**Manual isolation valve for high-vacuum lines**

**Who needs it**
- Laboratories and builders of pumping stations, who must shut off a chamber by hand where two parallel lines run offset from each other.
- The ports face opposite ways, one low and one high, and gas may flow either way.

**Market**
- 400 a year, in small lots. A middle-priced product.

**Fits to**
- Two CF25 flanges to ISO 3669: 54 mm outside, four 6.7 mm holes on 41.3 mm astride the valve's centre plane, gasket recess 33 mm, knife tip on 27.7 mm.
- It hangs from these flanges in any position.

**Size**
- Face to face 115 mm at most, port offset 45 mm at most.
- Height 170 mm at most, open or shut; 80 mm at most across the lines.
- Mass 1.5 kg at most.

**Vacuum**
- From one atmosphere down to 1e-9 mbar, with air, nitrogen or argon.
- Helium leak below 5e-9 mbar l/s, through the shell and across the shut valve.
- Molecular conductance at least 7 l/s when open.
- Opens, shuts and holds against 1 bar from either side.
- Baked at 150 °C, valve open.
- No lubricant or trapped gas on the vacuum side.

**Use**
- Clockwise shuts. Full travel in 10 turns at most.
- 2 N m at most to shut.
- Stays where the hand leaves it.
- Survives 5 N m from a strong hand at either end of travel.
- Wearing seals can be changed while the valve stays in the line.

**Our shop**
- A vacuum-hardware firm with CNC lathes and mills, sheet cutting, several kinds of welding, cleaning and leak testing.
- Suppliers offer castings, forgings, pressings, mouldings, printed metal, coatings, vacuum components and standard parts.

## Design

## What the hand and the gas ask

An elastomer seat ring of about 27 mm mean diameter is 85 mm long. I allow 450 N to squeeze it, an estimate still to be tested. One bar under it adds 57 N at most (569 mm² × 0.1 MPa, leaving out the air in the bellows, which pushes back), so I reckon with 510 N to shut.

The worst case is the 5 N m hand. With the screw chosen below it puts about 2.6 kN on either stop, and that load sizes the drive.

## Keeping the drive out of the vacuum

| Choice | Options | Outcome |
|---|---|---|
| Stem seal | Sliding O-ring | Needs grease and drags air in at each stroke; loses |
| | Formed bellows | At a quarter of its length in travel, 16 mm needs 64 mm; the valve grows from 151 to 183 mm; loses |
| | Edge-welded bellows | 31.7 mm shut, 15.7 mm open; chosen |
| Seat | Metal on metal | At 50 N/mm, 85 mm needs 4.2 kN, or 8 N m at the wheel; loses |
| | FKM ring | About 1 N m, and stands the 150 °C bake; chosen |
| Drive | Wheel on a rising screw | Fewer pieces, but 167 mm high when open, and side pushes reach the stem |
| | Captive turning nut | Height stays 151 mm, and a collar takes side pushes; chosen |
| Shell | Milled from one block | 104 × 70 × 93 mm of steel is 5.3 kg, mostly swarf; loses |
| | Casting | Pattern cost at 400 a year, and pores that may leak; loses |
| | Turned pieces, welded | Chosen |

Vacuum lies outside the bellows. Air, thread and grease stay on its inner side.

## Two ports around one seat

The body is 42.7 mm outside and 39.4 mm inside. Each port tube ends in a 31 mm saddle foot let into the wall. With the ports 36.7 mm apart in height, 5.6 mm remains between the levels of the two openings, and the 4 mm seat web sits there. The seat bore is 22 mm.

The upper port flange overlaps the bolted discs in height, so it must stand outside their 35 mm radius. Its back is 40.1 mm from the axis, a gap of 5.1 mm. With 12 mm flanges that gives 104.2 mm face to face.

The open poppet stands about level with the upper port's axis and covers half of that port. Clearing it fully would take 27.6 mm of stroke, or 14 turns. I accept the loss; conductance is estimated at 8.3 l/s.

## A screw that stays put

The thread is Tr10x2, left-hand so that clockwise shuts.

- **Turns:** 16 mm ÷ 2 mm = 8. A 1.5 mm pitch would need 10.7.
- **Holding:** the lead angle is atan(2 ÷ 9π) = 4.0°, against a friction angle of 7.1° when greased (0.12). A 3 mm pitch gives 6.4°; the thread alone no longer holds if friction falls to 0.1.
- **Torque:** thread 510 N × 4.5 mm × tan 11.1° = 0.45 N m; thrust washer 510 N × 0.12 × 8.9 mm = 0.54 N m. Together 1.0 N m.

A 4 mm pin in the guide crosses a slot in the stem and stops it turning. The slot's lower end is the open stop. The shut stop is the poppet's face landing on the seat, which also fixes the ring's squeeze at 21%.

The stem's foot swivels in the poppet on a 3.5 mm pad. The bellows then feels only 510 N × 0.12 × 1.2 mm = 0.07 N m of twist. Two 2 mm pins in a groove lift the poppet, after 0.2 mm of lost motion.

## Pieces, metals and machines

At 400 a year nearly everything is turned, with some milling. The cap is cut from sheet, and the bellows is welded up from thin leaves.

| Piece | Material | Process and what it asks |
|---|---|---|
| Body | 304L | Hollow bar turned, port holes milled; seat finished after welding |
| Port tubes (2) | 304L | Turned from thick tube, saddle and blends milled |
| CF flanges (2) | 304L | Turned and drilled; knife edge 0.65 mm below the face |
| Bottom cap | 304L | Laser-cut from 1.5 mm sheet, flush in the plain bore |
| Body flange, bellows plate | 304L | Turned, drilled; the flange is faced again after welding |
| Bellows | 316L | Leaves welded at alternate rims; needs thin lips on its neighbours |
| Poppet | 304L | Turned; dovetail groove vented on both sides |
| Stem | 17-4PH | Turned, slot milled; relief behind the thread |
| Stem guide, bonnet | 6061-T6 | Turned, drilled, hard anodised |
| Drive nut | CuAl10 bronze | Turned, flats milled; thread only in the top 12 mm |
| Thrust washers (2) | PEEK | Turned |
| Collar | 304L | Turned 0.04 mm over its 19 mm well |
| Handwheel | 6061-T6 | Turned, flutes and arrows milled, anodised |

Bought: FKM O-rings 23.39 × 3.53 and 39.34 × 2.62, the guide pin, two swivel pins, shim, circlip, two M5 set screws, and six M4 × 20 screws with spring washers.

## Building it from the vacuum side outwards

1. Weld tubes, cap and body flange to the body, then the CF flanges in a jig. Turn gland and seat in one chucking, tap the screw holes, electropolish and leak test.
2. Stand the stem in the poppet and press in the swivel pins. Weld the bellows to poppet and plate, leak test, then grease the air side.
3. Slide on the guide. Push the plate down 12.5 mm on its bellows to bare the pin hole, and press in the guide pin. The plate's bore then covers both ends.
4. Run on the nut, fit both O-rings and lower the insert into the body.
5. Add the lower washer, then the bonnet with its collar, and the six screws.
6. Add upper washer, shim, circlip and wheel.

For service the wheel and six screws come off, and the insert lifts out.

## Where it stands against the brief

| Target | Verdict |
|---|---|
| CF25 ports, holes astride the centre plane | Met: 54 mm outside, four 6.7 mm holes on 41.3 mm at 45° to the plane, recess 33 mm, knife tip on 27.7 mm |
| Hangs in any position | Met: 12 N of weight on a lever of 151 mm at most is 1.8 N m, or 3 MPa in one port tube, against 170 MPa yield |
| Face to face 115 mm, offset 45 mm | Met: 104.2 and 36.7 mm |
| Height 170 mm, width 80 mm | Met: 151 mm at every setting, and 70 mm |
| Mass 1.5 kg | Met: about 1.2 kg |
| 1e-9 mbar, leak 5e-9 mbar l/s | To be tested |
| Conductance 7 l/s | To be tested; estimate 8.3 l/s |
| 1 bar from either side | To be tested, with the ring's squeeze force |
| Bake at 150 °C | Materials suit; leak after baking to be tested |
| No lubricant or trapped gas in vacuum | Met: grease stays on the air side of the bellows, the seat groove is vented, seams are welded from inside or right through |
| Clockwise shuts, 10 turns | Met: 8 turns |
| 2 N m to shut | To be tested, since the squeeze force is an estimate; 1.0 N m calculated when greased |
| Holds its setting | Met: 4.0° lead angle, below the 7.1° friction angle when greased |
| Survives 5 N m | Not shown: pad and bonnet must change and the set screws be worked out, as below, then tested |
| Seals changed in the line | Met: both rings come out with the insert, while the body stays bolted |
| Middle price | Not costed |

Weak spots still open:

- **Dry running.** At a friction of 0.3 the wheel needs about 2.3 N m, over the limit. The drive must be greased at each service, and how many strokes and bakes the grease lasts must be found before release, to set the interval.
- **The 5 N m hand.** The pad then presses on the poppet at 2.6 kN ÷ 9.6 mm² = 270 MPa, above 304L's yield, and may print its floor. The print stays shallow, since a floor this thick gives way under a pad only near three times yield, 3 × 170 = 510 MPa. Even so the pad must grow to 5 mm, for about 130 MPa and 0.1 N m of twist at 510 N; the model still has 3.5 mm. Each set screw's point, with a 1.9 mm lever on its flat, sees about 1.3 kN; the pressure of its edge on the bronze is still to be calculated. The bonnet reaches about 200 MPa by the plate formula 1.9 F/t², against 276 MPa yield, and more beside its vent hole. A small hole can double the stress, past yield, so the bonnet must be thickened, by a sum not yet done. At a friction of 0.1 the loads on pad and bonnet rise by a sixth.
- **Bellows life** is not established. The supplier must state it for 16 mm of travel.
- **FKM seals** cap the bake temperature, and a copper bonnet seal alone would not raise it. The bonnet ring also lets some air seep into the vacuum, which copper would stop; if the valve misses 1e-9 mbar in the test, the bonnet must get a copper seal. The model doesn't have one yet; it still shows the FKM ring there. Copper asks for more than a change of ring: knife edges in body flange and bellows plate, and a far harder clamp. A CF40 flange, with the same 70 mm rim and 58.7 mm bolt circle, has six M6 screws for it, where this stack has six M4 in a 5.3 mm flange. Screw size, flange thickness and the load on the two aluminium discs under the screw heads must be worked out first.

design.py (build123d, millimetres) builds the pieces and their assembly, and ends with product, the parts list, where each made piece names the folder of its shop programs. Its other words: bodies: what moves as one, the first standing still; joins: how the copies of a body hold; joints: a tree, each at 0 in the pose drawn; flexible: thin and springy; stops: copies that meet at the end of a range; couples: gears, screws, belts and cables; springs: their two ends; order: each copy with the way it comes from, and how far; show: about six seconds of the product at work; stands: false if it is held, hung or bolted down; mounted: what a wall, door or bench holds; yearly: how many are made in a year; spec: the ratings, loads, sizes and flows of such a product; turn: leaves its place by turning; lead: screwed in along its way; aside: pushed off its place meanwhile.

FILE: design.py
"""Manual Z-type bellows valve, CF25, drawn shut."""
import math

from build123d import *


EDGE = 0.5  # chamfer on rims and mouths
BREAK = 0.3  # chamfer on thin ends, which clears the corner of their socket
FIT = 0.1  # play of spigots and journals before anodising, taken off the shaft
WELD_FIT = 0.1  # play of welded sockets

# Ports: CF25 to ISO 3669; the bolt holes straddle the centre plane
CF_D, CF_T, CF_BORE = 54, 12, 22.8
CF_HOLES, CF_HOLE_D, CF_CIRCLE = 4, 6.7, 41.3
CF_RECESS_D, CF_FLOOR = 33, 1.2
KNIFE_D, KNIFE_DEPTH, KNIFE_ANGLE = 27.7, 0.65, 20
KNIFE_FOOT = 0.9  # flat between flank and wall, as wide as the tool
CF_RECESS_DEPTH = KNIFE_DEPTH + ((CF_RECESS_D - KNIFE_D) / 2 - KNIFE_FOOT) * math.tan(math.radians(KNIFE_ANGLE))
LEAK_W, LEAK_DEPTH = 1.5, 1.3  # leak-test grooves
CF_LIP = 4.2  # front face to the tube's end
CF_RELIEF_D = 28
CF_RELIEF_DEPTH = 4
PORT_FACE = 52.1  # body axis to each front face
PORT_D, PORT_BORE, BLEND_R = 25.4, CF_BORE, 2.5
MOUTH_R = 3.8  # the bore flares into the body
PORT_END = PORT_FACE - CF_LIP
SADDLE_D = 31

# Body, heights from its bottom
BODY_D, BODY_H = 42.7, 82
LOW_PORT, HIGH_PORT = 20.5, 57.2
BODY_BORE = 39.4
SEAT_H, SEAT_T, SEAT_BORE, SEAT_CONE = 41, 4, 22, 3
SEAT_D, SEAT_SKIM = 36, 0.2  # turned after welding, clear of the saddle's bead
CAP_D, CAP_T = BODY_BORE - 2 * WELD_FIT, 1.5  # sheet, flush in the plain bore and welded right through

# Bolted stack: body flange, bellows plate, stem guide, bonnet
STACK_D = 70
FLANGE_T, PLATE_T, GUIDE_T, BONNET_T = 5.3, 5.7, 5, 5
SCREWS, SCREW_CIRCLE, SCREW_D, SCREW_HOLE = 6, 58.7, 4, 4.5
SCREW_L, SCREW_PITCH = 20, 0.7
LOCK_D, LOCK_T, SPOTFACE_D = 7, 1.2, 8  # DIN 7980 spring washers, sunk under the heads
FLANGE_SOCKET, FLANGE_BORE = 1, 40
BONNET_RING_ID, BONNET_CORD = 39.34, 2.62  # AS568-129, FKM like the seat's ring, which limits the bake anyway
GLAND_D, GLAND_DEPTH = 46.6, 2  # squeezes it 24%
PLATE_SPIGOT = 4  # centres the insert and carries the ring in, stretched 1.4%
REGISTER_D, REGISTER_H, REGISTER_DEPTH = 32, 4, 5  # centres the guide in the plate
POCKET_D, POCKET_DEPTH, BONNET_SPIGOT = 26, 6, 1.5  # room for the nut's shoulder
BONNET_BORE, WELL_DEPTH = 16.5, 5  # the collar is pressed into the well
VENT_D, VENT_R, VENT_ANGLE = 1.5, 11.35, 135  # the bellows breathes through guide and bonnet

# Poppet and bellows
STROKE = 16
BELLOWS_OD, BELLOWS_ID = 32, 20
LIP_T, LIP_ROOT, LIP_NECK_D, LIP_NECK_H = 0.3, 1.2, 29, 2  # tapered weld lips on poppet and plate
POPPET_D, POPPET_T, BOSS_D, BOSS_H = 34.5, 5, 18, 12.5
SEAT_RING_ID, SEAT_CORD = 23.39, 3.53  # AS568-213
DOVETAIL_MOUTH, DOVETAIL_DEPTH, DOVETAIL_ANGLE = 2.9, 2.8, 66  # squeezes it 21%
DOVETAIL_ROUND, DOVETAIL_HEEL = 0.25, 0.5  # radius of the lips, and upright wall at the floor
DOVETAIL_R = (SEAT_RING_ID + SEAT_CORD) / 2
DOVETAIL_ROOT = DOVETAIL_MOUTH + 2 * (DOVETAIL_DEPTH - DOVETAIL_HEEL) / math.tan(math.radians(DOVETAIL_ANGLE))
TRACK_R, TRACK_W, TRACK_DEPTH = 12.7, 1.6, 2.9  # clears the turning tool; the ring seals outside it
BLEED_D, BLEED_R, BLEED_DEPTH, BLEED_H = 1, 10.8, 2.6, 2.1  # holes from face and rim vent the groove on both sides of the ring
POPPET_BACK = POPPET_T + LIP_NECK_H + LIP_T
PLATE_DROP = PLATE_SPIGOT + LIP_NECK_H + LIP_T

# Stem, heights from its foot. The foot swivels in the poppet, so that the screw's torque cannot twist the bellows
FOOT_D, FOOT_L, SOCKET_DEPTH = 10, 8.5, 7.5
PAD_D, PAD_H = 3.5, 0.5  # pushes the poppet shut
SWIVEL_D, SWIVEL_L, SWIVEL_R, SWIVEL_H = 2, 14, 4, 4.2  # two ISO 8752 pins in the foot's groove pull it open
WAIST_D, WAIST_W = 5.7, 2.4  # that groove
STEM_D, STEM_PLAIN, STEM_L = 12, 44.5, 76.5
THREAD_D, PITCH, CREST_GAP, THREAD_ANGLE = 10, 2, 0.25, 30  # Tr10x2 left-hand, ISO 2904
THREAD_ROOT = 0.65  # width of the root in stem and nut alike, for 0.1 of backlash
STEM_ROOT_D, NUT_CORE, NUT_ROOT_D = THREAD_D - PITCH - 2 * CREST_GAP, THREAD_D - PITCH, THREAD_D + 2 * CREST_GAP
RELIEF_D, RELIEF_L = 7.3, 4
PIN_D, PIN_L, PIN_H = 4, 18, 37.5  # ISO 8734, fast in the guide; it keeps the stem from turning
SLOT_W, OVERTRAVEL = 4.1, 1  # the slot's ends stop the stem when open, and past shut while the insert is out
SLOT_L, SLOT_H = STROKE + OVERTRAVEL + PIN_D, PIN_H + (OVERTRAVEL - STROKE) / 2
SLEEVE_D, SLEEVE_L = 18, 21.5

# Drive nut, heights from its bottom
NECK_D, NUT_L, NUT_THREAD_L, NUT_BORE = 16, 30.5, 12, 12.5
SHOULDER_D, SHOULDER_T = 21, 2.5
FLAT_R, FLAT_W = 7.3, 6  # under the set screws
CLIP_GROOVE_D, CLIP_GROOVE_W, CLIP_T = 15.2, 1.1, 1  # DIN 471 16 x 1
WASHER_T, RING_BORE = 1, 16.1
SHIM_D, SHIM_T = 22, 0.5  # DIN 988, keeps the circlip off the upper washer
END_PLAY = 0.3  # between upper washer and shim
COLLAR_D, HUB_GAP = 19, 8
COLLAR_H, COLLAR_GRIP = 11.5, 0.04  # the nut's bearing, and its interference in the bonnet

# Handwheel, heights from the hub's underside
HUB_D, HUB_H = 32, 18
WHEEL_D, RIM_H, WHEEL_H = 60, 29.5, 34.5
DOME_R = ((WHEEL_D / 2) ** 2 + (WHEEL_H - RIM_H) ** 2) / (2 * (WHEEL_H - RIM_H))
FLUTES, FLUTE_R, FLUTE_DEPTH, FLUTE_BLEND = 8, 5, 2.4, 2
RIM_ROUND, RIM_UNDER_ROUND = 1.5, 1
SET_D, SET_H, SET_ANGLES = 5, 5.5, (0, -90)
SET_L, SET_PITCH = 6, 0.8
CLIP_ROOM_D, CLIP_ROOM_H = 24, 1.5
STEM_ROOM_D, STEM_ROOM_H = 11, 30  # the stem rises into it
# Closing arrow as (radius, angle); the opening arrow is its mirror image
ARROW_OUTER = (18.7, 72), (19, 43), (21.1, -5)
ARROW_INNER = (14.5, 70), (16.2, 31), (19.2, -5)
ARROW_HEAD = (16, -5), (20.4, -15), (24.2, -5)
ARROW_FLOOR = 31.2
ARROW_CORNER = 0.8  # the cutter's radius in the corners

# Heights in the product
Z_BODY = CF_D / 2 - LOW_PORT
Z_SEAT = Z_BODY + SEAT_H
Z_FLANGE = Z_BODY + BODY_H - FLANGE_SOCKET
Z_PLATE = Z_FLANGE + FLANGE_T
Z_GUIDE = Z_PLATE + PLATE_T
Z_BONNET = Z_GUIDE + GUIDE_T
Z_TOP = Z_BONNET + BONNET_T
Z_BELLOWS = Z_SEAT + POPPET_BACK
Z_STEM = Z_SEAT + BOSS_H - SOCKET_DEPTH
Z_NUT = Z_BONNET - BONNET_SPIGOT - WASHER_T - SHOULDER_T
Z_COLLAR = Z_TOP - WELL_DEPTH
Z_CLIP = Z_COLLAR + COLLAR_H + WASHER_T + END_PLAY + SHIM_T
Z_WHEEL = Z_TOP + HUB_GAP
BELLOWS_L = Z_PLATE - PLATE_DROP - Z_BELLOWS
PIN_DROP = Z_GUIDE - Z_STEM - PIN_H
BOSS_PIN_H = Z_STEM + SWIVEL_H - Z_SEAT
CLIP_H = Z_CLIP - Z_NUT
FLAT_H = Z_WHEEL + SET_H - Z_NUT
HUB_BORE_DEPTH = Z_NUT + NUT_L - Z_WHEEL
OPEN = 360 * STROKE / PITCH


def polar(radius, angle):
    return radius * math.cos(math.radians(angle)), radius * math.sin(math.radians(angle))


def disc(d, z0, z1, mode=Mode.ADD):
    with Locations((0, 0, (z0 + z1) / 2)):
        Cylinder(d / 2, abs(z1 - z0), mode=mode)


def bore(d, z0, z1):
    disc(d, z0, z1, Mode.SUBTRACT)


def weld_lip(face, way):
    """A rim that thins outward to suit the bellows' leaf; its face looks up (1) or down (-1)."""
    disc(BELLOWS_OD, face - way * LIP_T, face)
    with Locations((0, 0, face - way * (LIP_T + LIP_ROOT) / 2)):
        Cone(*(LIP_NECK_D / 2, BELLOWS_OD / 2)[::way], LIP_ROOT - LIP_T)


def thread_groove(root_d, way, top, length):
    """Turns of the trapezoidal groove, which opens outward (1) or inward (-1), from top down."""
    depth = PITCH / 2 + 2 * CREST_GAP
    flank = (root_d / 2, THREAD_ROOT / 2), (root_d / 2 + way * depth, THREAD_ROOT / 2 + depth * math.tan(math.radians(THREAD_ANGLE / 2)))
    with BuildPart() as turn:
        with BuildLine():
            Helix(PITCH, PITCH, root_d / 2, lefthand=True)
        with BuildSketch(Plane.XZ):
            Polygon(*[(r, side * z) for side in (1, -1) for r, z in flank[::side]], align=None)
        sweep(is_frenet=True)
    return [Pos(Z=top - k * PITCH) * turn.part for k in range(round(length / PITCH) + 2)]


def rims(piece, *places):
    """The circular edges at each (diameter, height)."""
    circles = piece.edges().filter_by(GeomType.CIRCLE)
    return [e for e in circles if any(math.dist((2 * e.radius, e.arc_center.Z), p) < 1e-3 for p in places)]


def make_body():
    with BuildPart() as body:
        disc(BODY_D, 0, BODY_H)
        bore(BODY_BORE, SEAT_H + SEAT_SKIM, BODY_H)
        bore(SEAT_D, SEAT_H, BODY_H)
        bore(SEAT_BORE, 0, SEAT_H)
        bore(BODY_BORE, 0, SEAT_H - SEAT_T)
        chamfer(rims(body, (SEAT_BORE, SEAT_H), (BODY_D, 0), (BODY_D, BODY_H)), BREAK)
        chamfer(rims(body, (SEAT_BORE, SEAT_H - SEAT_T)), SEAT_CONE)
        for height, way in ((HIGH_PORT, 1), (LOW_PORT, -1)):
            with BuildSketch(Plane.YZ), Locations((0, height)):
                Circle((SADDLE_D + WELD_FIT) / 2)
            extrude(amount=way * BODY_D, mode=Mode.SUBTRACT)
    return body.part


def make_bottom_cap():
    with BuildPart() as cap:
        disc(CAP_D, 0, CAP_T)
    return cap.part


def make_port_tube():
    """Along x, with its origin on the body's axis."""
    with BuildPart() as tube:
        Cylinder(BODY_D / 2, 2 * SADDLE_D, rotation=(0, 0, 180))
        with BuildSketch(Plane.YZ):
            Circle(PORT_D / 2)
        extrude(amount=PORT_END)
        chamfer(tube.faces().sort_by(Axis.X)[-1].edges(), BREAK)
        fillet(tube.edges().filter_by(GeomType.BSPLINE), BLEND_R)
        Cylinder(BODY_BORE / 2, 2 * SADDLE_D, rotation=(0, 0, 180), mode=Mode.SUBTRACT)
        with BuildSketch(Plane.YZ):
            Circle(PORT_BORE / 2)
        extrude(amount=PORT_END, mode=Mode.SUBTRACT)
        fillet(tube.edges(Select.LAST).filter_by(GeomType.BSPLINE), MOUTH_R)
        with BuildSketch(Plane.YZ):
            Circle(SADDLE_D / 2)
        extrude(amount=PORT_END, mode=Mode.INTERSECT)
    return tube.part


def make_cf_flange():
    """The front face is z = 0 and looks up."""
    with BuildPart() as flange:
        disc(CF_D, -CF_T, 0)
        chamfer(rims(flange, (CF_D, 0), (CF_D, -CF_T)), EDGE)
        with BuildSketch(Plane.XZ):  # gasket recess and knife edge
            Polygon((0, 0), (0, -CF_FLOOR), (KNIFE_D / 2, -CF_FLOOR), (KNIFE_D / 2, -KNIFE_DEPTH),
                    (CF_RECESS_D / 2 - KNIFE_FOOT, -CF_RECESS_DEPTH), (CF_RECESS_D / 2, -CF_RECESS_DEPTH),
                    (CF_RECESS_D / 2, 0), align=None)
        revolve(axis=Axis.Z, mode=Mode.SUBTRACT)
        Hole(CF_BORE / 2)
        bore(PORT_D + WELD_FIT, -CF_T, -CF_LIP)
        bore(CF_RELIEF_D, -CF_T, CF_RELIEF_DEPTH - CF_T)
        with PolarLocations(CF_CIRCLE / 2, CF_HOLES, 180 / CF_HOLES):
            Hole(CF_HOLE_D / 2)
        for way in (1, -1):
            with BuildSketch(Plane.XZ.offset(way * CF_D / 2)):
                SlotOverall(2 * LEAK_DEPTH, LEAK_W, rotation=90)
            extrude(amount=-way * ((CF_D - CF_RECESS_D) / 2 + EDGE), mode=Mode.SUBTRACT)
    return flange.part


def make_body_flange():
    with BuildPart() as flange:
        disc(STACK_D, 0, FLANGE_T)
        chamfer(rims(flange, (STACK_D, 0), (STACK_D, FLANGE_T)), EDGE)
        Hole(FLANGE_BORE / 2)
        bore(BODY_D + WELD_FIT, 0, FLANGE_SOCKET)
        bore(GLAND_D, FLANGE_T - GLAND_DEPTH, FLANGE_T)
        with PolarLocations(SCREW_CIRCLE / 2, SCREWS):
            Hole(SCREW_D / 2)
    return flange.part


def make_bellows_plate():
    with BuildPart() as plate:
        disc(STACK_D, 0, PLATE_T)
        disc(FLANGE_BORE - FIT, -PLATE_SPIGOT, 0)
        disc(LIP_NECK_D, -PLATE_DROP, 0)
        weld_lip(-PLATE_DROP, -1)
        Hole(BELLOWS_ID / 2)
        bore(REGISTER_D, PLATE_T - REGISTER_DEPTH, PLATE_T)
        chamfer(rims(plate, (STACK_D, 0), (STACK_D, PLATE_T), (REGISTER_D, PLATE_T)), EDGE)
        chamfer(rims(plate, (FLANGE_BORE - FIT, -PLATE_SPIGOT)), BREAK)
        with PolarLocations(SCREW_CIRCLE / 2, SCREWS):
            Hole(SCREW_HOLE / 2)
    return plate.part


def make_bellows():
    with BuildPart() as bellows:
        disc(BELLOWS_OD, 0, BELLOWS_L)  # the envelope of the edge-welded leaves
        Hole(BELLOWS_ID / 2)
    return bellows.part


def make_poppet():
    flank = (DOVETAIL_MOUTH / 2, 0), (DOVETAIL_ROOT / 2, DOVETAIL_DEPTH - DOVETAIL_HEEL), (DOVETAIL_ROOT / 2, DOVETAIL_DEPTH)
    with BuildPart() as poppet:
        disc(POPPET_D, 0, POPPET_T)
        disc(LIP_NECK_D, 0, POPPET_BACK)
        weld_lip(POPPET_BACK, 1)
        disc(BOSS_D, 0, BOSS_H)
        bore(FOOT_D, BOSS_H - SOCKET_DEPTH, BOSS_H)
        chamfer(rims(poppet, (POPPET_D, 0), (BOSS_D, BOSS_H)), EDGE)
        chamfer(rims(poppet, (FOOT_D, BOSS_H)), BREAK)
        with BuildSketch(Plane.XZ):  # traps the O-ring
            Polygon(*[(DOVETAIL_R + side * r, z) for side in (1, -1) for r, z in flank[::side]], align=None)
            with Locations((TRACK_R, DOVETAIL_DEPTH)):
                Rectangle(TRACK_W, 2 * (TRACK_DEPTH - DOVETAIL_DEPTH))
        revolve(axis=Axis.Z, mode=Mode.SUBTRACT)
        fillet(rims(poppet, *[(2 * DOVETAIL_R + side * DOVETAIL_MOUTH, 0) for side in (1, -1)]), DOVETAIL_ROUND)
        with Locations((0, -BLEED_R)):
            bore(BLEED_D, 0, BLEED_DEPTH)
        with BuildSketch(Plane.XZ.offset(DOVETAIL_R)), Locations((0, BLEED_H)):
            Circle(BLEED_D / 2)
        extrude(amount=POPPET_D, mode=Mode.SUBTRACT)
        with BuildSketch(Plane.XZ), Locations((SWIVEL_R, BOSS_PIN_H), (-SWIVEL_R, BOSS_PIN_H)):
            Circle(SWIVEL_D / 2)
        extrude(amount=BOSS_D, both=True, mode=Mode.SUBTRACT)
    return poppet.part


def make_stem():
    with BuildPart() as stem:
        disc(PAD_D, 0, PAD_H)
        disc(FOOT_D - FIT, PAD_H, SWIVEL_H - WAIST_W / 2)
        disc(WAIST_D, PAD_H, FOOT_L)
        disc(FOOT_D - FIT, SWIVEL_H + WAIST_W / 2, FOOT_L)
        disc(STEM_D - FIT, FOOT_L, STEM_PLAIN)
        disc(RELIEF_D, STEM_PLAIN, STEM_PLAIN + RELIEF_L)
        disc(THREAD_D, STEM_PLAIN + RELIEF_L, STEM_L)
        chamfer(rims(stem, (FOOT_D - FIT, PAD_H), (STEM_D - FIT, FOOT_L), (STEM_D - FIT, STEM_PLAIN)), EDGE)
        chamfer(rims(stem, (THREAD_D, STEM_L)), PITCH / 2)
        for turn in thread_groove(STEM_ROOT_D, 1, STEM_L, STEM_L - STEM_PLAIN - RELIEF_L):
            add(turn, mode=Mode.SUBTRACT)
        with BuildSketch(Plane.XZ), Locations((0, SLOT_H)):
            SlotOverall(SLOT_L, SLOT_W, rotation=90)
        extrude(amount=STEM_D, both=True, mode=Mode.SUBTRACT)
    return stem.part


def make_stem_guide():
    with BuildPart() as guide:
        disc(STACK_D, 0, GUIDE_T)
        disc(REGISTER_D - FIT, -REGISTER_H, 0)
        disc(SLEEVE_D, -SLEEVE_L, 0)
        Hole(STEM_D / 2)
        bore(POCKET_D, GUIDE_T - POCKET_DEPTH, GUIDE_T)
        chamfer(rims(guide, (STACK_D, 0), (STACK_D, GUIDE_T), (REGISTER_D - FIT, -REGISTER_H),
                     (SLEEVE_D, -SLEEVE_L), (POCKET_D, GUIDE_T)), EDGE)
        with Locations(Plane.XZ.shift_origin((0, 0, -PIN_DROP))):
            Hole(PIN_D / 2)
        with PolarLocations(SCREW_CIRCLE / 2, SCREWS):
            Hole(SCREW_HOLE / 2)
        with Locations(polar(VENT_R, VENT_ANGLE)):
            Hole(VENT_D / 2)
    return guide.part


def make_bonnet():
    with BuildPart() as bonnet:
        disc(STACK_D, 0, BONNET_T)
        disc(POCKET_D - FIT, -BONNET_SPIGOT, 0)
        chamfer(rims(bonnet, (STACK_D, 0), (STACK_D, BONNET_T)), EDGE)
        with Locations((0, 0, BONNET_T)):
            CounterBoreHole(BONNET_BORE / 2, COLLAR_D / 2, WELL_DEPTH)
            with PolarLocations(SCREW_CIRCLE / 2, SCREWS):
                CounterBoreHole(SCREW_HOLE / 2, SPOTFACE_D / 2, LOCK_T)
        with Locations(polar(VENT_R, VENT_ANGLE)):
            Hole(VENT_D / 2)
    return bonnet.part


def make_drive_nut():
    with BuildPart() as nut:
        disc(SHOULDER_D, 0, SHOULDER_T)
        disc(NECK_D - FIT, 0, NUT_L)
        chamfer(rims(nut, (NECK_D - FIT, NUT_L), (SHOULDER_D, 0)), EDGE)
        Hole(NUT_CORE / 2)
        chamfer(rims(nut, (NUT_CORE, NUT_L)), PITCH / 2)
        bore(NUT_BORE, 0, NUT_L - NUT_THREAD_L)
        for turn in thread_groove(NUT_ROOT_D, -1, NUT_L + PITCH / 2, NUT_THREAD_L):
            add(turn, mode=Mode.SUBTRACT)
        with BuildSketch(Plane.XY.offset(CLIP_H)):
            Circle(NECK_D)
            Circle(CLIP_GROOVE_D / 2, mode=Mode.SUBTRACT)
        extrude(amount=CLIP_GROOVE_W, mode=Mode.SUBTRACT)
        with Locations(*[Rot(Z=a) * Pos(FLAT_R, 0, FLAT_H) for a in SET_ANGLES]):
            Box(NECK_D, NECK_D, FLAT_W, align=(Align.MIN, Align.CENTER, Align.CENTER), mode=Mode.SUBTRACT)
    return nut.part


def make_thrust_washer():
    with BuildPart() as washer:
        disc(COLLAR_D, 0, WASHER_T)
        Hole(RING_BORE / 2)
    return washer.part


def make_collar():
    with BuildPart() as collar:
        disc(COLLAR_D + COLLAR_GRIP, 0, COLLAR_H)
        Hole(NECK_D / 2)
        chamfer(rims(collar, (COLLAR_D + COLLAR_GRIP, 0), (NECK_D, 0)), BREAK)
    return collar.part


def wheel_outline():
    with BuildSketch() as outline:
        Circle(WHEEL_D / 2)
        with PolarLocations(WHEEL_D / 2 - FLUTE_DEPTH + FLUTE_R, FLUTES):
            Circle(FLUTE_R, mode=Mode.SUBTRACT)
        fillet(outline.vertices(), FLUTE_BLEND)
    return outline.sketch


def arrow_outline():
    outer, inner, head = ([polar(*p) for p in line] for line in (ARROW_OUTER, ARROW_INNER, ARROW_HEAD))
    with BuildSketch() as arrow:
        with BuildLine():
            ThreePointArc(outer)
            ThreePointArc(inner)
            Line(inner[0], outer[0])
            Polyline(inner[-1], *head, outer[-1])
        make_face()
        fillet([arrow.vertices().sort_by_distance(p)[0] for p in (inner[0], outer[0], *head)], ARROW_CORNER)
    return arrow.sketch


def make_handwheel():
    with BuildPart() as wheel:
        with Locations((0, 0, WHEEL_H - DOME_R)):
            Sphere(DOME_R, rotation=(0, 90, 0))
        with BuildSketch(Plane.XY.offset(HUB_H)):
            add(wheel_outline())
        extrude(amount=WHEEL_H, mode=Mode.INTERSECT)
        fillet(wheel.faces().filter_by(GeomType.SPHERE)[0].edges(), RIM_ROUND)
        fillet(wheel.faces().sort_by(Axis.Z)[0].edges(), RIM_UNDER_ROUND)
        disc(HUB_D, 0, HUB_H)
        chamfer(rims(wheel, (HUB_D, 0)), EDGE)
        bore(NECK_D, 0, HUB_BORE_DEPTH)
        bore(CLIP_ROOM_D, 0, CLIP_ROOM_H)
        bore(STEM_ROOM_D, 0, STEM_ROOM_H)
        for angle in SET_ANGLES:
            with BuildSketch(Plane((0, 0, SET_H), z_dir=polar(1, angle))):
                Circle(SET_D / 2)
            extrude(amount=HUB_D, mode=Mode.SUBTRACT)
        with BuildSketch(Plane.XY.offset(ARROW_FLOOR)):
            add(arrow_outline())
            mirror(about=Plane.YZ)
        extrude(amount=WHEEL_H - ARROW_FLOOR, mode=Mode.SUBTRACT)
    return wheel.part


def make_o_ring(inside, cord):
    with BuildPart() as ring:
        Torus((inside + cord) / 2, cord / 2)  # round, as before it is squeezed
    return ring.part


def make_screw():
    head_d, head_h, key, key_depth = 7, 4, 3, 2.2  # ISO 4762 M4
    with BuildPart() as screw:
        disc(SCREW_D, -SCREW_L, 0)
        disc(head_d, 0, head_h)
        chamfer(rims(screw, (SCREW_D, -SCREW_L), (head_d, head_h)), 0.4)
        with BuildSketch(Plane.XY.offset(head_h)):
            RegularPolygon(key / 2, 6, major_radius=False)
        extrude(amount=-key_depth, mode=Mode.SUBTRACT)
    return screw.part


def make_spring_washer():
    with BuildPart() as washer:
        disc(LOCK_D, 0, LOCK_T)
        Hole(LOCK_D / 2 - LOCK_T)
        with Locations(Location((LOCK_D / 2, 0, LOCK_T / 2), (30, 0, 0))):  # the slanting split
            Box(LOCK_D / 2, 0.25, 4 * LOCK_T, mode=Mode.SUBTRACT)
    return washer.part


def make_set_screw():
    key, key_depth = 2.5, 2.3  # ISO 4026 M5
    with BuildPart() as screw:
        disc(SET_D, -SET_L, 0)
        chamfer(rims(screw, (SET_D, -SET_L)), 0.6)
        with BuildSketch():
            RegularPolygon(key / 2, 6, major_radius=False)
        extrude(amount=-key_depth, mode=Mode.SUBTRACT)
    return screw.part


def make_guide_pin():
    with BuildPart() as pin:
        disc(PIN_D, 0, PIN_L)
        chamfer(pin.edges().filter_by(GeomType.CIRCLE), BREAK)
    return pin.part


def make_swivel_pin():
    wall, slit = 0.4, 0.24  # ISO 8752, as fitted
    with BuildPart() as pin:
        disc(SWIVEL_D, 0, SWIVEL_L)
        chamfer(pin.edges().filter_by(GeomType.CIRCLE), wall / 2)
        Hole(SWIVEL_D / 2 - wall)
        Box(slit, SWIVEL_D, SWIVEL_L, align=(Align.CENTER, Align.MIN, Align.MIN), mode=Mode.SUBTRACT)
    return pin.part


def make_shim():
    with BuildPart() as shim:
        disc(SHIM_D, 0, SHIM_T)
        Hole(NECK_D / 2)
    return shim.part


def make_circlip():
    inner, width, lug_h, lug_w, gap, hole = CLIP_GROOVE_D / 2, 2.2, 3.7, 3.4, 3.3, 1.7  # DIN 471 16 x 1
    across = (gap + lug_w) / 2
    down = math.sqrt((inner + lug_h - hole) ** 2 - across**2)
    with BuildPart() as ring:
        with BuildSketch() as flat:
            with Locations((0, 0.2 * width)):
                Circle(inner + 0.8 * width)
            with Locations((-across, -0.6 * inner), (across, -0.6 * inner)):
                Rectangle(lug_w, inner + lug_h, align=(Align.CENTER, Align.MAX))
            Circle(inner + lug_h, mode=Mode.INTERSECT)
            Circle(inner, mode=Mode.SUBTRACT)
            Rectangle(gap, inner + 2 * lug_h, align=(Align.CENTER, Align.MAX), mode=Mode.SUBTRACT)
            fillet(flat.vertices(), 0.15 * width)
            with Locations((-across, -down), (across, -down)):
                Circle(hole / 2, mode=Mode.SUBTRACT)
        extrude(amount=CLIP_T)
    return ring.part


if __name__ == "__main__":
    ports = Pos(Z=Z_BODY + HIGH_PORT), Pos(Z=Z_BODY + LOW_PORT) * Rot(Z=180)
    bolts = PolarLocations(SCREW_CIRCLE / 2, SCREWS).locations
    port_tube, cf_flange, thrust_washer = make_port_tube(), make_cf_flange(), make_thrust_washer()
    screw, spring_washer, set_screw, swivel_pin = make_screw(), make_spring_washer(), make_set_screw(), make_swivel_pin()
    assembly = Compound(children=[
        Pos(Z=Z_BODY) * make_body(),  # Body-1
        Pos(Z=Z_BODY) * make_bottom_cap(),  # Bottom cap-1
        *[port * port_tube for port in ports],  # Port tube
        *[port * Pos(X=PORT_FACE) * Rot(Y=90) * cf_flange for port in ports],  # CF flange
        Pos(Z=Z_FLANGE) * make_body_flange(),  # Body flange-1
        Pos(Z=Z_PLATE - GLAND_DEPTH / 2) * make_o_ring(BONNET_RING_ID, BONNET_CORD),  # Bonnet O-ring-1
        Pos(Z=Z_PLATE) * make_bellows_plate(),  # Bellows plate-1
        Pos(Z=Z_BELLOWS) * make_bellows(),  # Bellows-1
        Pos(Z=Z_SEAT) * make_poppet(),  # Poppet-1
        Pos(Z=Z_SEAT + DOVETAIL_DEPTH / 2) * make_o_ring(SEAT_RING_ID, SEAT_CORD),  # Seat O-ring-1
        Pos(Z=Z_STEM) * make_stem(),  # Stem-1
        *[Pos(x, SWIVEL_L / 2, Z_STEM + SWIVEL_H) * Rot(X=90) * swivel_pin for x in (SWIVEL_R, -SWIVEL_R)],  # Swivel pin
        Pos(0, PIN_L / 2, Z_STEM + PIN_H) * Rot(X=90) * make_guide_pin(),  # Guide pin-1
        Pos(Z=Z_GUIDE) * make_stem_guide(),  # Stem guide-1
        Pos(Z=Z_NUT) * make_drive_nut(),  # Drive nut-1
        *[Pos(Z=z) * thrust_washer for z in (Z_NUT + SHOULDER_T, Z_COLLAR + COLLAR_H)],  # Thrust washer
        Pos(Z=Z_BONNET) * make_bonnet(),  # Bonnet-1
        *[Pos(Z=Z_TOP - LOCK_T) * bolt * spring_washer for bolt in bolts],  # Spring washer
        *[Pos(Z=Z_TOP) * bolt * screw for bolt in bolts],  # Screw
        Pos(Z=Z_COLLAR) * make_collar(),  # Collar-1
        Pos(Z=Z_CLIP - SHIM_T) * make_shim(),  # Shim-1
        Pos(Z=Z_CLIP) * make_circlip(),  # Circlip-1
        Pos(Z=Z_WHEEL) * make_handwheel(),  # Handwheel-1
        *[Rot(Z=a) * Pos(FLAT_R + SET_L, 0, Z_WHEEL + SET_H) * Rot(Y=90) * set_screw for a in SET_ANGLES],  # Set screw
    ])

STEEL = {"material": "stainless steel 304L", "finish": "stainless steel"}
A2 = {**STEEL, "material": "stainless steel 304"}
BLACK = {"material": "aluminium 6061-T6", "finish": "black anodised aluminium"}
ABOVE, BELOW = {"from": [0, 0, 1], "travel": 80}, {"from": [0, 0, -1], "travel": 20}
RIGHT, LEFT = {"from": [1, 0, 0], "travel": 30}, {"from": [-1, 0, 0], "travel": 30}
FRONT = {"from": [0, -1, 0], "travel": 30}
HIGH_FACE, LOW_FACE = [PORT_FACE, 0, Z_BODY + HIGH_PORT], [-PORT_FACE, 0, Z_BODY + LOW_PORT]
IN_VACUUM = ["Body-1", "Bottom cap-1", "Port tube-1", "Port tube-2", "CF flange-1", "CF flange-2", "Body flange-1",
             "Bellows plate-1", "Bellows-1", "Poppet-1", "Seat O-ring-1", "Bonnet O-ring-1"]

product = {
    "name": "Manual Z-type bellows valve, CF25",
    "yearly": 400,
    "pieces": {
        "Body": {"folder": "body", **STEEL},
        "Bottom cap": {"folder": "bottom_cap", **STEEL},
        "Port tube": {"folder": "port_tube", **STEEL},
        "CF flange": {"folder": "cf_flange", **STEEL},
        "Body flange": {"folder": "body_flange", **STEEL},
        "Bellows plate": {"folder": "bellows_plate", **STEEL},
        "Bellows": {"folder": "bellows", **STEEL, "material": "stainless steel 316L"},
        "Poppet": {"folder": "poppet", **STEEL},
        "Stem": {"folder": "stem", **STEEL, "material": "stainless steel 17-4PH"},  # bar bought aged, H1150
        "Stem guide": {"folder": "stem_guide", **BLACK},
        "Bonnet": {"folder": "bonnet", **BLACK},
        "Drive nut": {"folder": "drive_nut", "material": "bronze CuAl10", "finish": "bronze"},
        "Thrust washer": {"folder": "thrust_washer", "material": "PEEK", "finish": "#b9a88a plastic"},
        "Collar": {"folder": "collar", **STEEL},
        "Handwheel": {"folder": "handwheel", "material": "aluminium 6061-T6", "finish": "grey anodised aluminium"},
        "Seat O-ring": {"bought": f"ORING {SEAT_RING_ID}x{SEAT_CORD}", "material": "rubber FKM"},
        "Bonnet O-ring": {"bought": f"ORING {BONNET_RING_ID}x{BONNET_CORD}", "material": "rubber FKM"},
        "Guide pin": {"bought": f"hardened dowel pin {PIN_D} m6 x {PIN_L}, stainless C1, ISO 8734",
                      **STEEL, "material": "stainless steel 420", "grams": 1.8},
        "Swivel pin": {"bought": f"slotted spring pin ISO 8752 {SWIVEL_D} x {SWIVEL_L}, stainless",
                       **STEEL, "material": "stainless spring steel 301", "grams": 0.21},
        "Shim": {"bought": f"shim ring {NECK_D} x {SHIM_D} x {SHIM_T}, stainless, DIN 988", **A2, "grams": 0.7},
        "Screw": {"bought": f"ISO4762 M{SCREW_D}x{SCREW_L}", **A2},
        "Set screw": {"bought": f"ISO4026 M{SET_D}x{SET_L}", **A2},  # fitted with thread locker
        "Spring washer": {"bought": "spring lock washer M4, DIN 7980, square section, 4.1 x 7 x 1.2",
                          **STEEL, "material": "stainless spring steel 301", "grams": 0.19},
        "Circlip": {"bought": "shaft circlip DIN 471 16 x 1, groove 15.2 x 1.1",
                    **STEEL, "material": "stainless spring steel 301", "grams": 0.76, "flexible": True},
    },
    "bodies": {
        "housing": ["Body-1"],
        "wheel": ["Handwheel-1", "Set screw-1", "Set screw-2", "Drive nut-1", "Shim-1", "Circlip-1"],
        "stem": ["Stem-1"],
        "poppet": ["Poppet-1", "Seat O-ring-1", "Swivel pin-1", "Swivel pin-2"],
    },
    "joins": [
        # Tacked in a jig, then TIG under argon purge: sockets from inside, saddles and cap right through
        ["Port tube-1", "Body-1", "weld"], ["Port tube-2", "Body-1", "weld"],
        ["Bottom cap-1", "Body-1", "weld"], ["Body flange-1", "Body-1", "weld"],
        ["CF flange-1", "Port tube-1", "weld"], ["CF flange-2", "Port tube-2", "weld"],
        # Micro-plasma edge weld; the same weld joins the bellows to the poppet, which is another body
        ["Bellows-1", "Bellows plate-1", "weld"],
        ["Swivel pin-1", "Poppet-1", "press"], ["Swivel pin-2", "Poppet-1", "press"],
        ["Guide pin-1", "Stem guide-1", "press"],  # m6 in a reamed hole; the plate's bore covers both ends
        ["Collar-1", "Bonnet-1", "press"],
    ],
    "joints": [
        {"name": "turn", "type": "hinge", "on": "housing", "moves": "wheel", "at": [0, 0, Z_BONNET], "axis": [0, 0, 1], "range": [0, OPEN]},
        {"name": "lift", "type": "slide", "on": "housing", "moves": "stem", "at": [0, 0, Z_STEM + PIN_H], "axis": [0, 0, 1], "range": [0, STROKE]},
        # Free all round at assembly; in use the bellows holds the poppet, and only the pin's play is taken up here
        {"name": "swivel", "type": "hinge", "on": "stem", "moves": "poppet", "at": [0, 0, Z_STEM + SWIVEL_H], "axis": [0, 0, 1]},
    ],
    # Clockwise shuts; the lead angle of 4 degrees holds every setting
    "couples": [{"follows": "lift", "drive": "turn", "ratio": PITCH / 360, "between": ["Stem-1", "Drive nut-1"], "left": True}],
    "stops": [{"joint": "lift", "at": 0, "between": ["Poppet-1", "Body-1"]},
              {"joint": "lift", "at": STROKE, "between": ["Stem-1", "Guide pin-1"]}],
    # The bellows is a seal that follows the poppet, and no return spring
    "springs": [{"copy": "Bellows-1", "from": ["poppet", [0, 0, Z_BELLOWS]], "to": ["housing", [0, 0, Z_BELLOWS + BELLOWS_L]]}],
    "order": [
        {"put": ["Body-1"]},
        {"put": ["Port tube-1"], **RIGHT}, {"put": ["Port tube-2"], **LEFT},
        {"put": ["Bottom cap-1"], **BELOW}, {"put": ["Body flange-1"], **ABOVE},
        {"put": ["CF flange-1"], **RIGHT}, {"put": ["CF flange-2"], **LEFT},
        # Gland and seat are turned in one chucking, the screw holes tapped, and the weldment is electropolished
        {"group": "insert", "steps": [
            {"put": ["Poppet-1"]}, {"put": ["Stem-1"], **ABOVE}, {"put": ["Swivel pin-1", "Swivel pin-2"], **FRONT},
            {"put": ["Bellows-1"], **ABOVE}, {"put": ["Bellows plate-1"], **ABOVE},
            # After the helium test, PFPE grease goes on the air side: foot, stem, slot, thread, collar and washers
            {"put": ["Stem guide-1"], **ABOVE},
            # The plate is pushed down on its bellows, by less than the stroke, to bare the pin's hole
            {"put": ["Guide pin-1"], **FRONT, "aside": {copy: [0, 0, -PIN_DROP - PIN_D] for copy in ("Bellows plate-1", "Bellows-1")}},
            {"put": ["Drive nut-1"], **ABOVE, "travel": 32, "lead": -PITCH, "at": [0, 0, Z_NUT]},
            {"put": ["Seat O-ring-1"], **BELOW}, {"put": ["Bonnet O-ring-1"], **BELOW, "travel": 60}]},
        {"group": "cover", "steps": [{"put": ["Bonnet-1"]}, {"put": ["Collar-1"], **ABOVE}]},
        {"put": ["@insert"], **ABOVE}, {"put": ["Thrust washer-1"], **ABOVE}, {"put": ["@cover"], **ABOVE},
        {"put": [f"Spring washer-{k + 1}" for k in range(SCREWS)], **ABOVE},
        {"put": [f"Screw-{k + 1}" for k in range(SCREWS)], **ABOVE},
        {"put": ["Thrust washer-2"], **ABOVE}, {"put": ["Shim-1"], **ABOVE}, {"put": ["Circlip-1"], **ABOVE},
        {"put": ["Handwheel-1"], **ABOVE}, {"put": ["Set screw-1"], **RIGHT}, {"put": ["Set screw-2"], **FRONT},
    ],
    "show": [{"move": {"turn": OPEN}, "seconds": 3.5}, {"move": {"turn": 0}, "seconds": 3.5}],
    "stands": False,
    "mounted": ["CF flange-1", "CF flange-2"],
    "spec": {
        "size": [2 * PORT_FACE, STACK_D, Z_WHEEL + WHEEL_H], "grams": 1200,
        "mates": [["CF flange-1", "CF25 flange", HIGH_FACE, [1, 0, 0]], ["CF flange-2", "CF25 flange", LOW_FACE, [-1, 0, 0]]],
        "vacuum": IN_VACUUM, "wetted": IN_VACUUM, "meets": ["air", "N2", "Ar"], "mbar": 1e-9, "bar": 1.2, "bake_c": 150,
        # The bore is one of equal area: the open poppet stands level with the upper port's axis, and gas passes under and round it
        "flows": [{"of": "vacuum", "bar": 1.2, "bore": 20, "open": {"turn": OPEN}, "shut": {"turn": 0},
                   "in": [CF_T - PORT_FACE, 0, Z_BODY + LOW_PORT], "out": [PORT_FACE - CF_T, 0, Z_BODY + HIGH_PORT]}],
        "work": [{"drive": "turn", "by": "hand", "out": "lift", "travel": STROKE, "newtons": 510}],
        "loads": [{"joint": "turn", "newton_metres": 2}, {"in": "Body-1", "bar": 1.2}],
    },
}
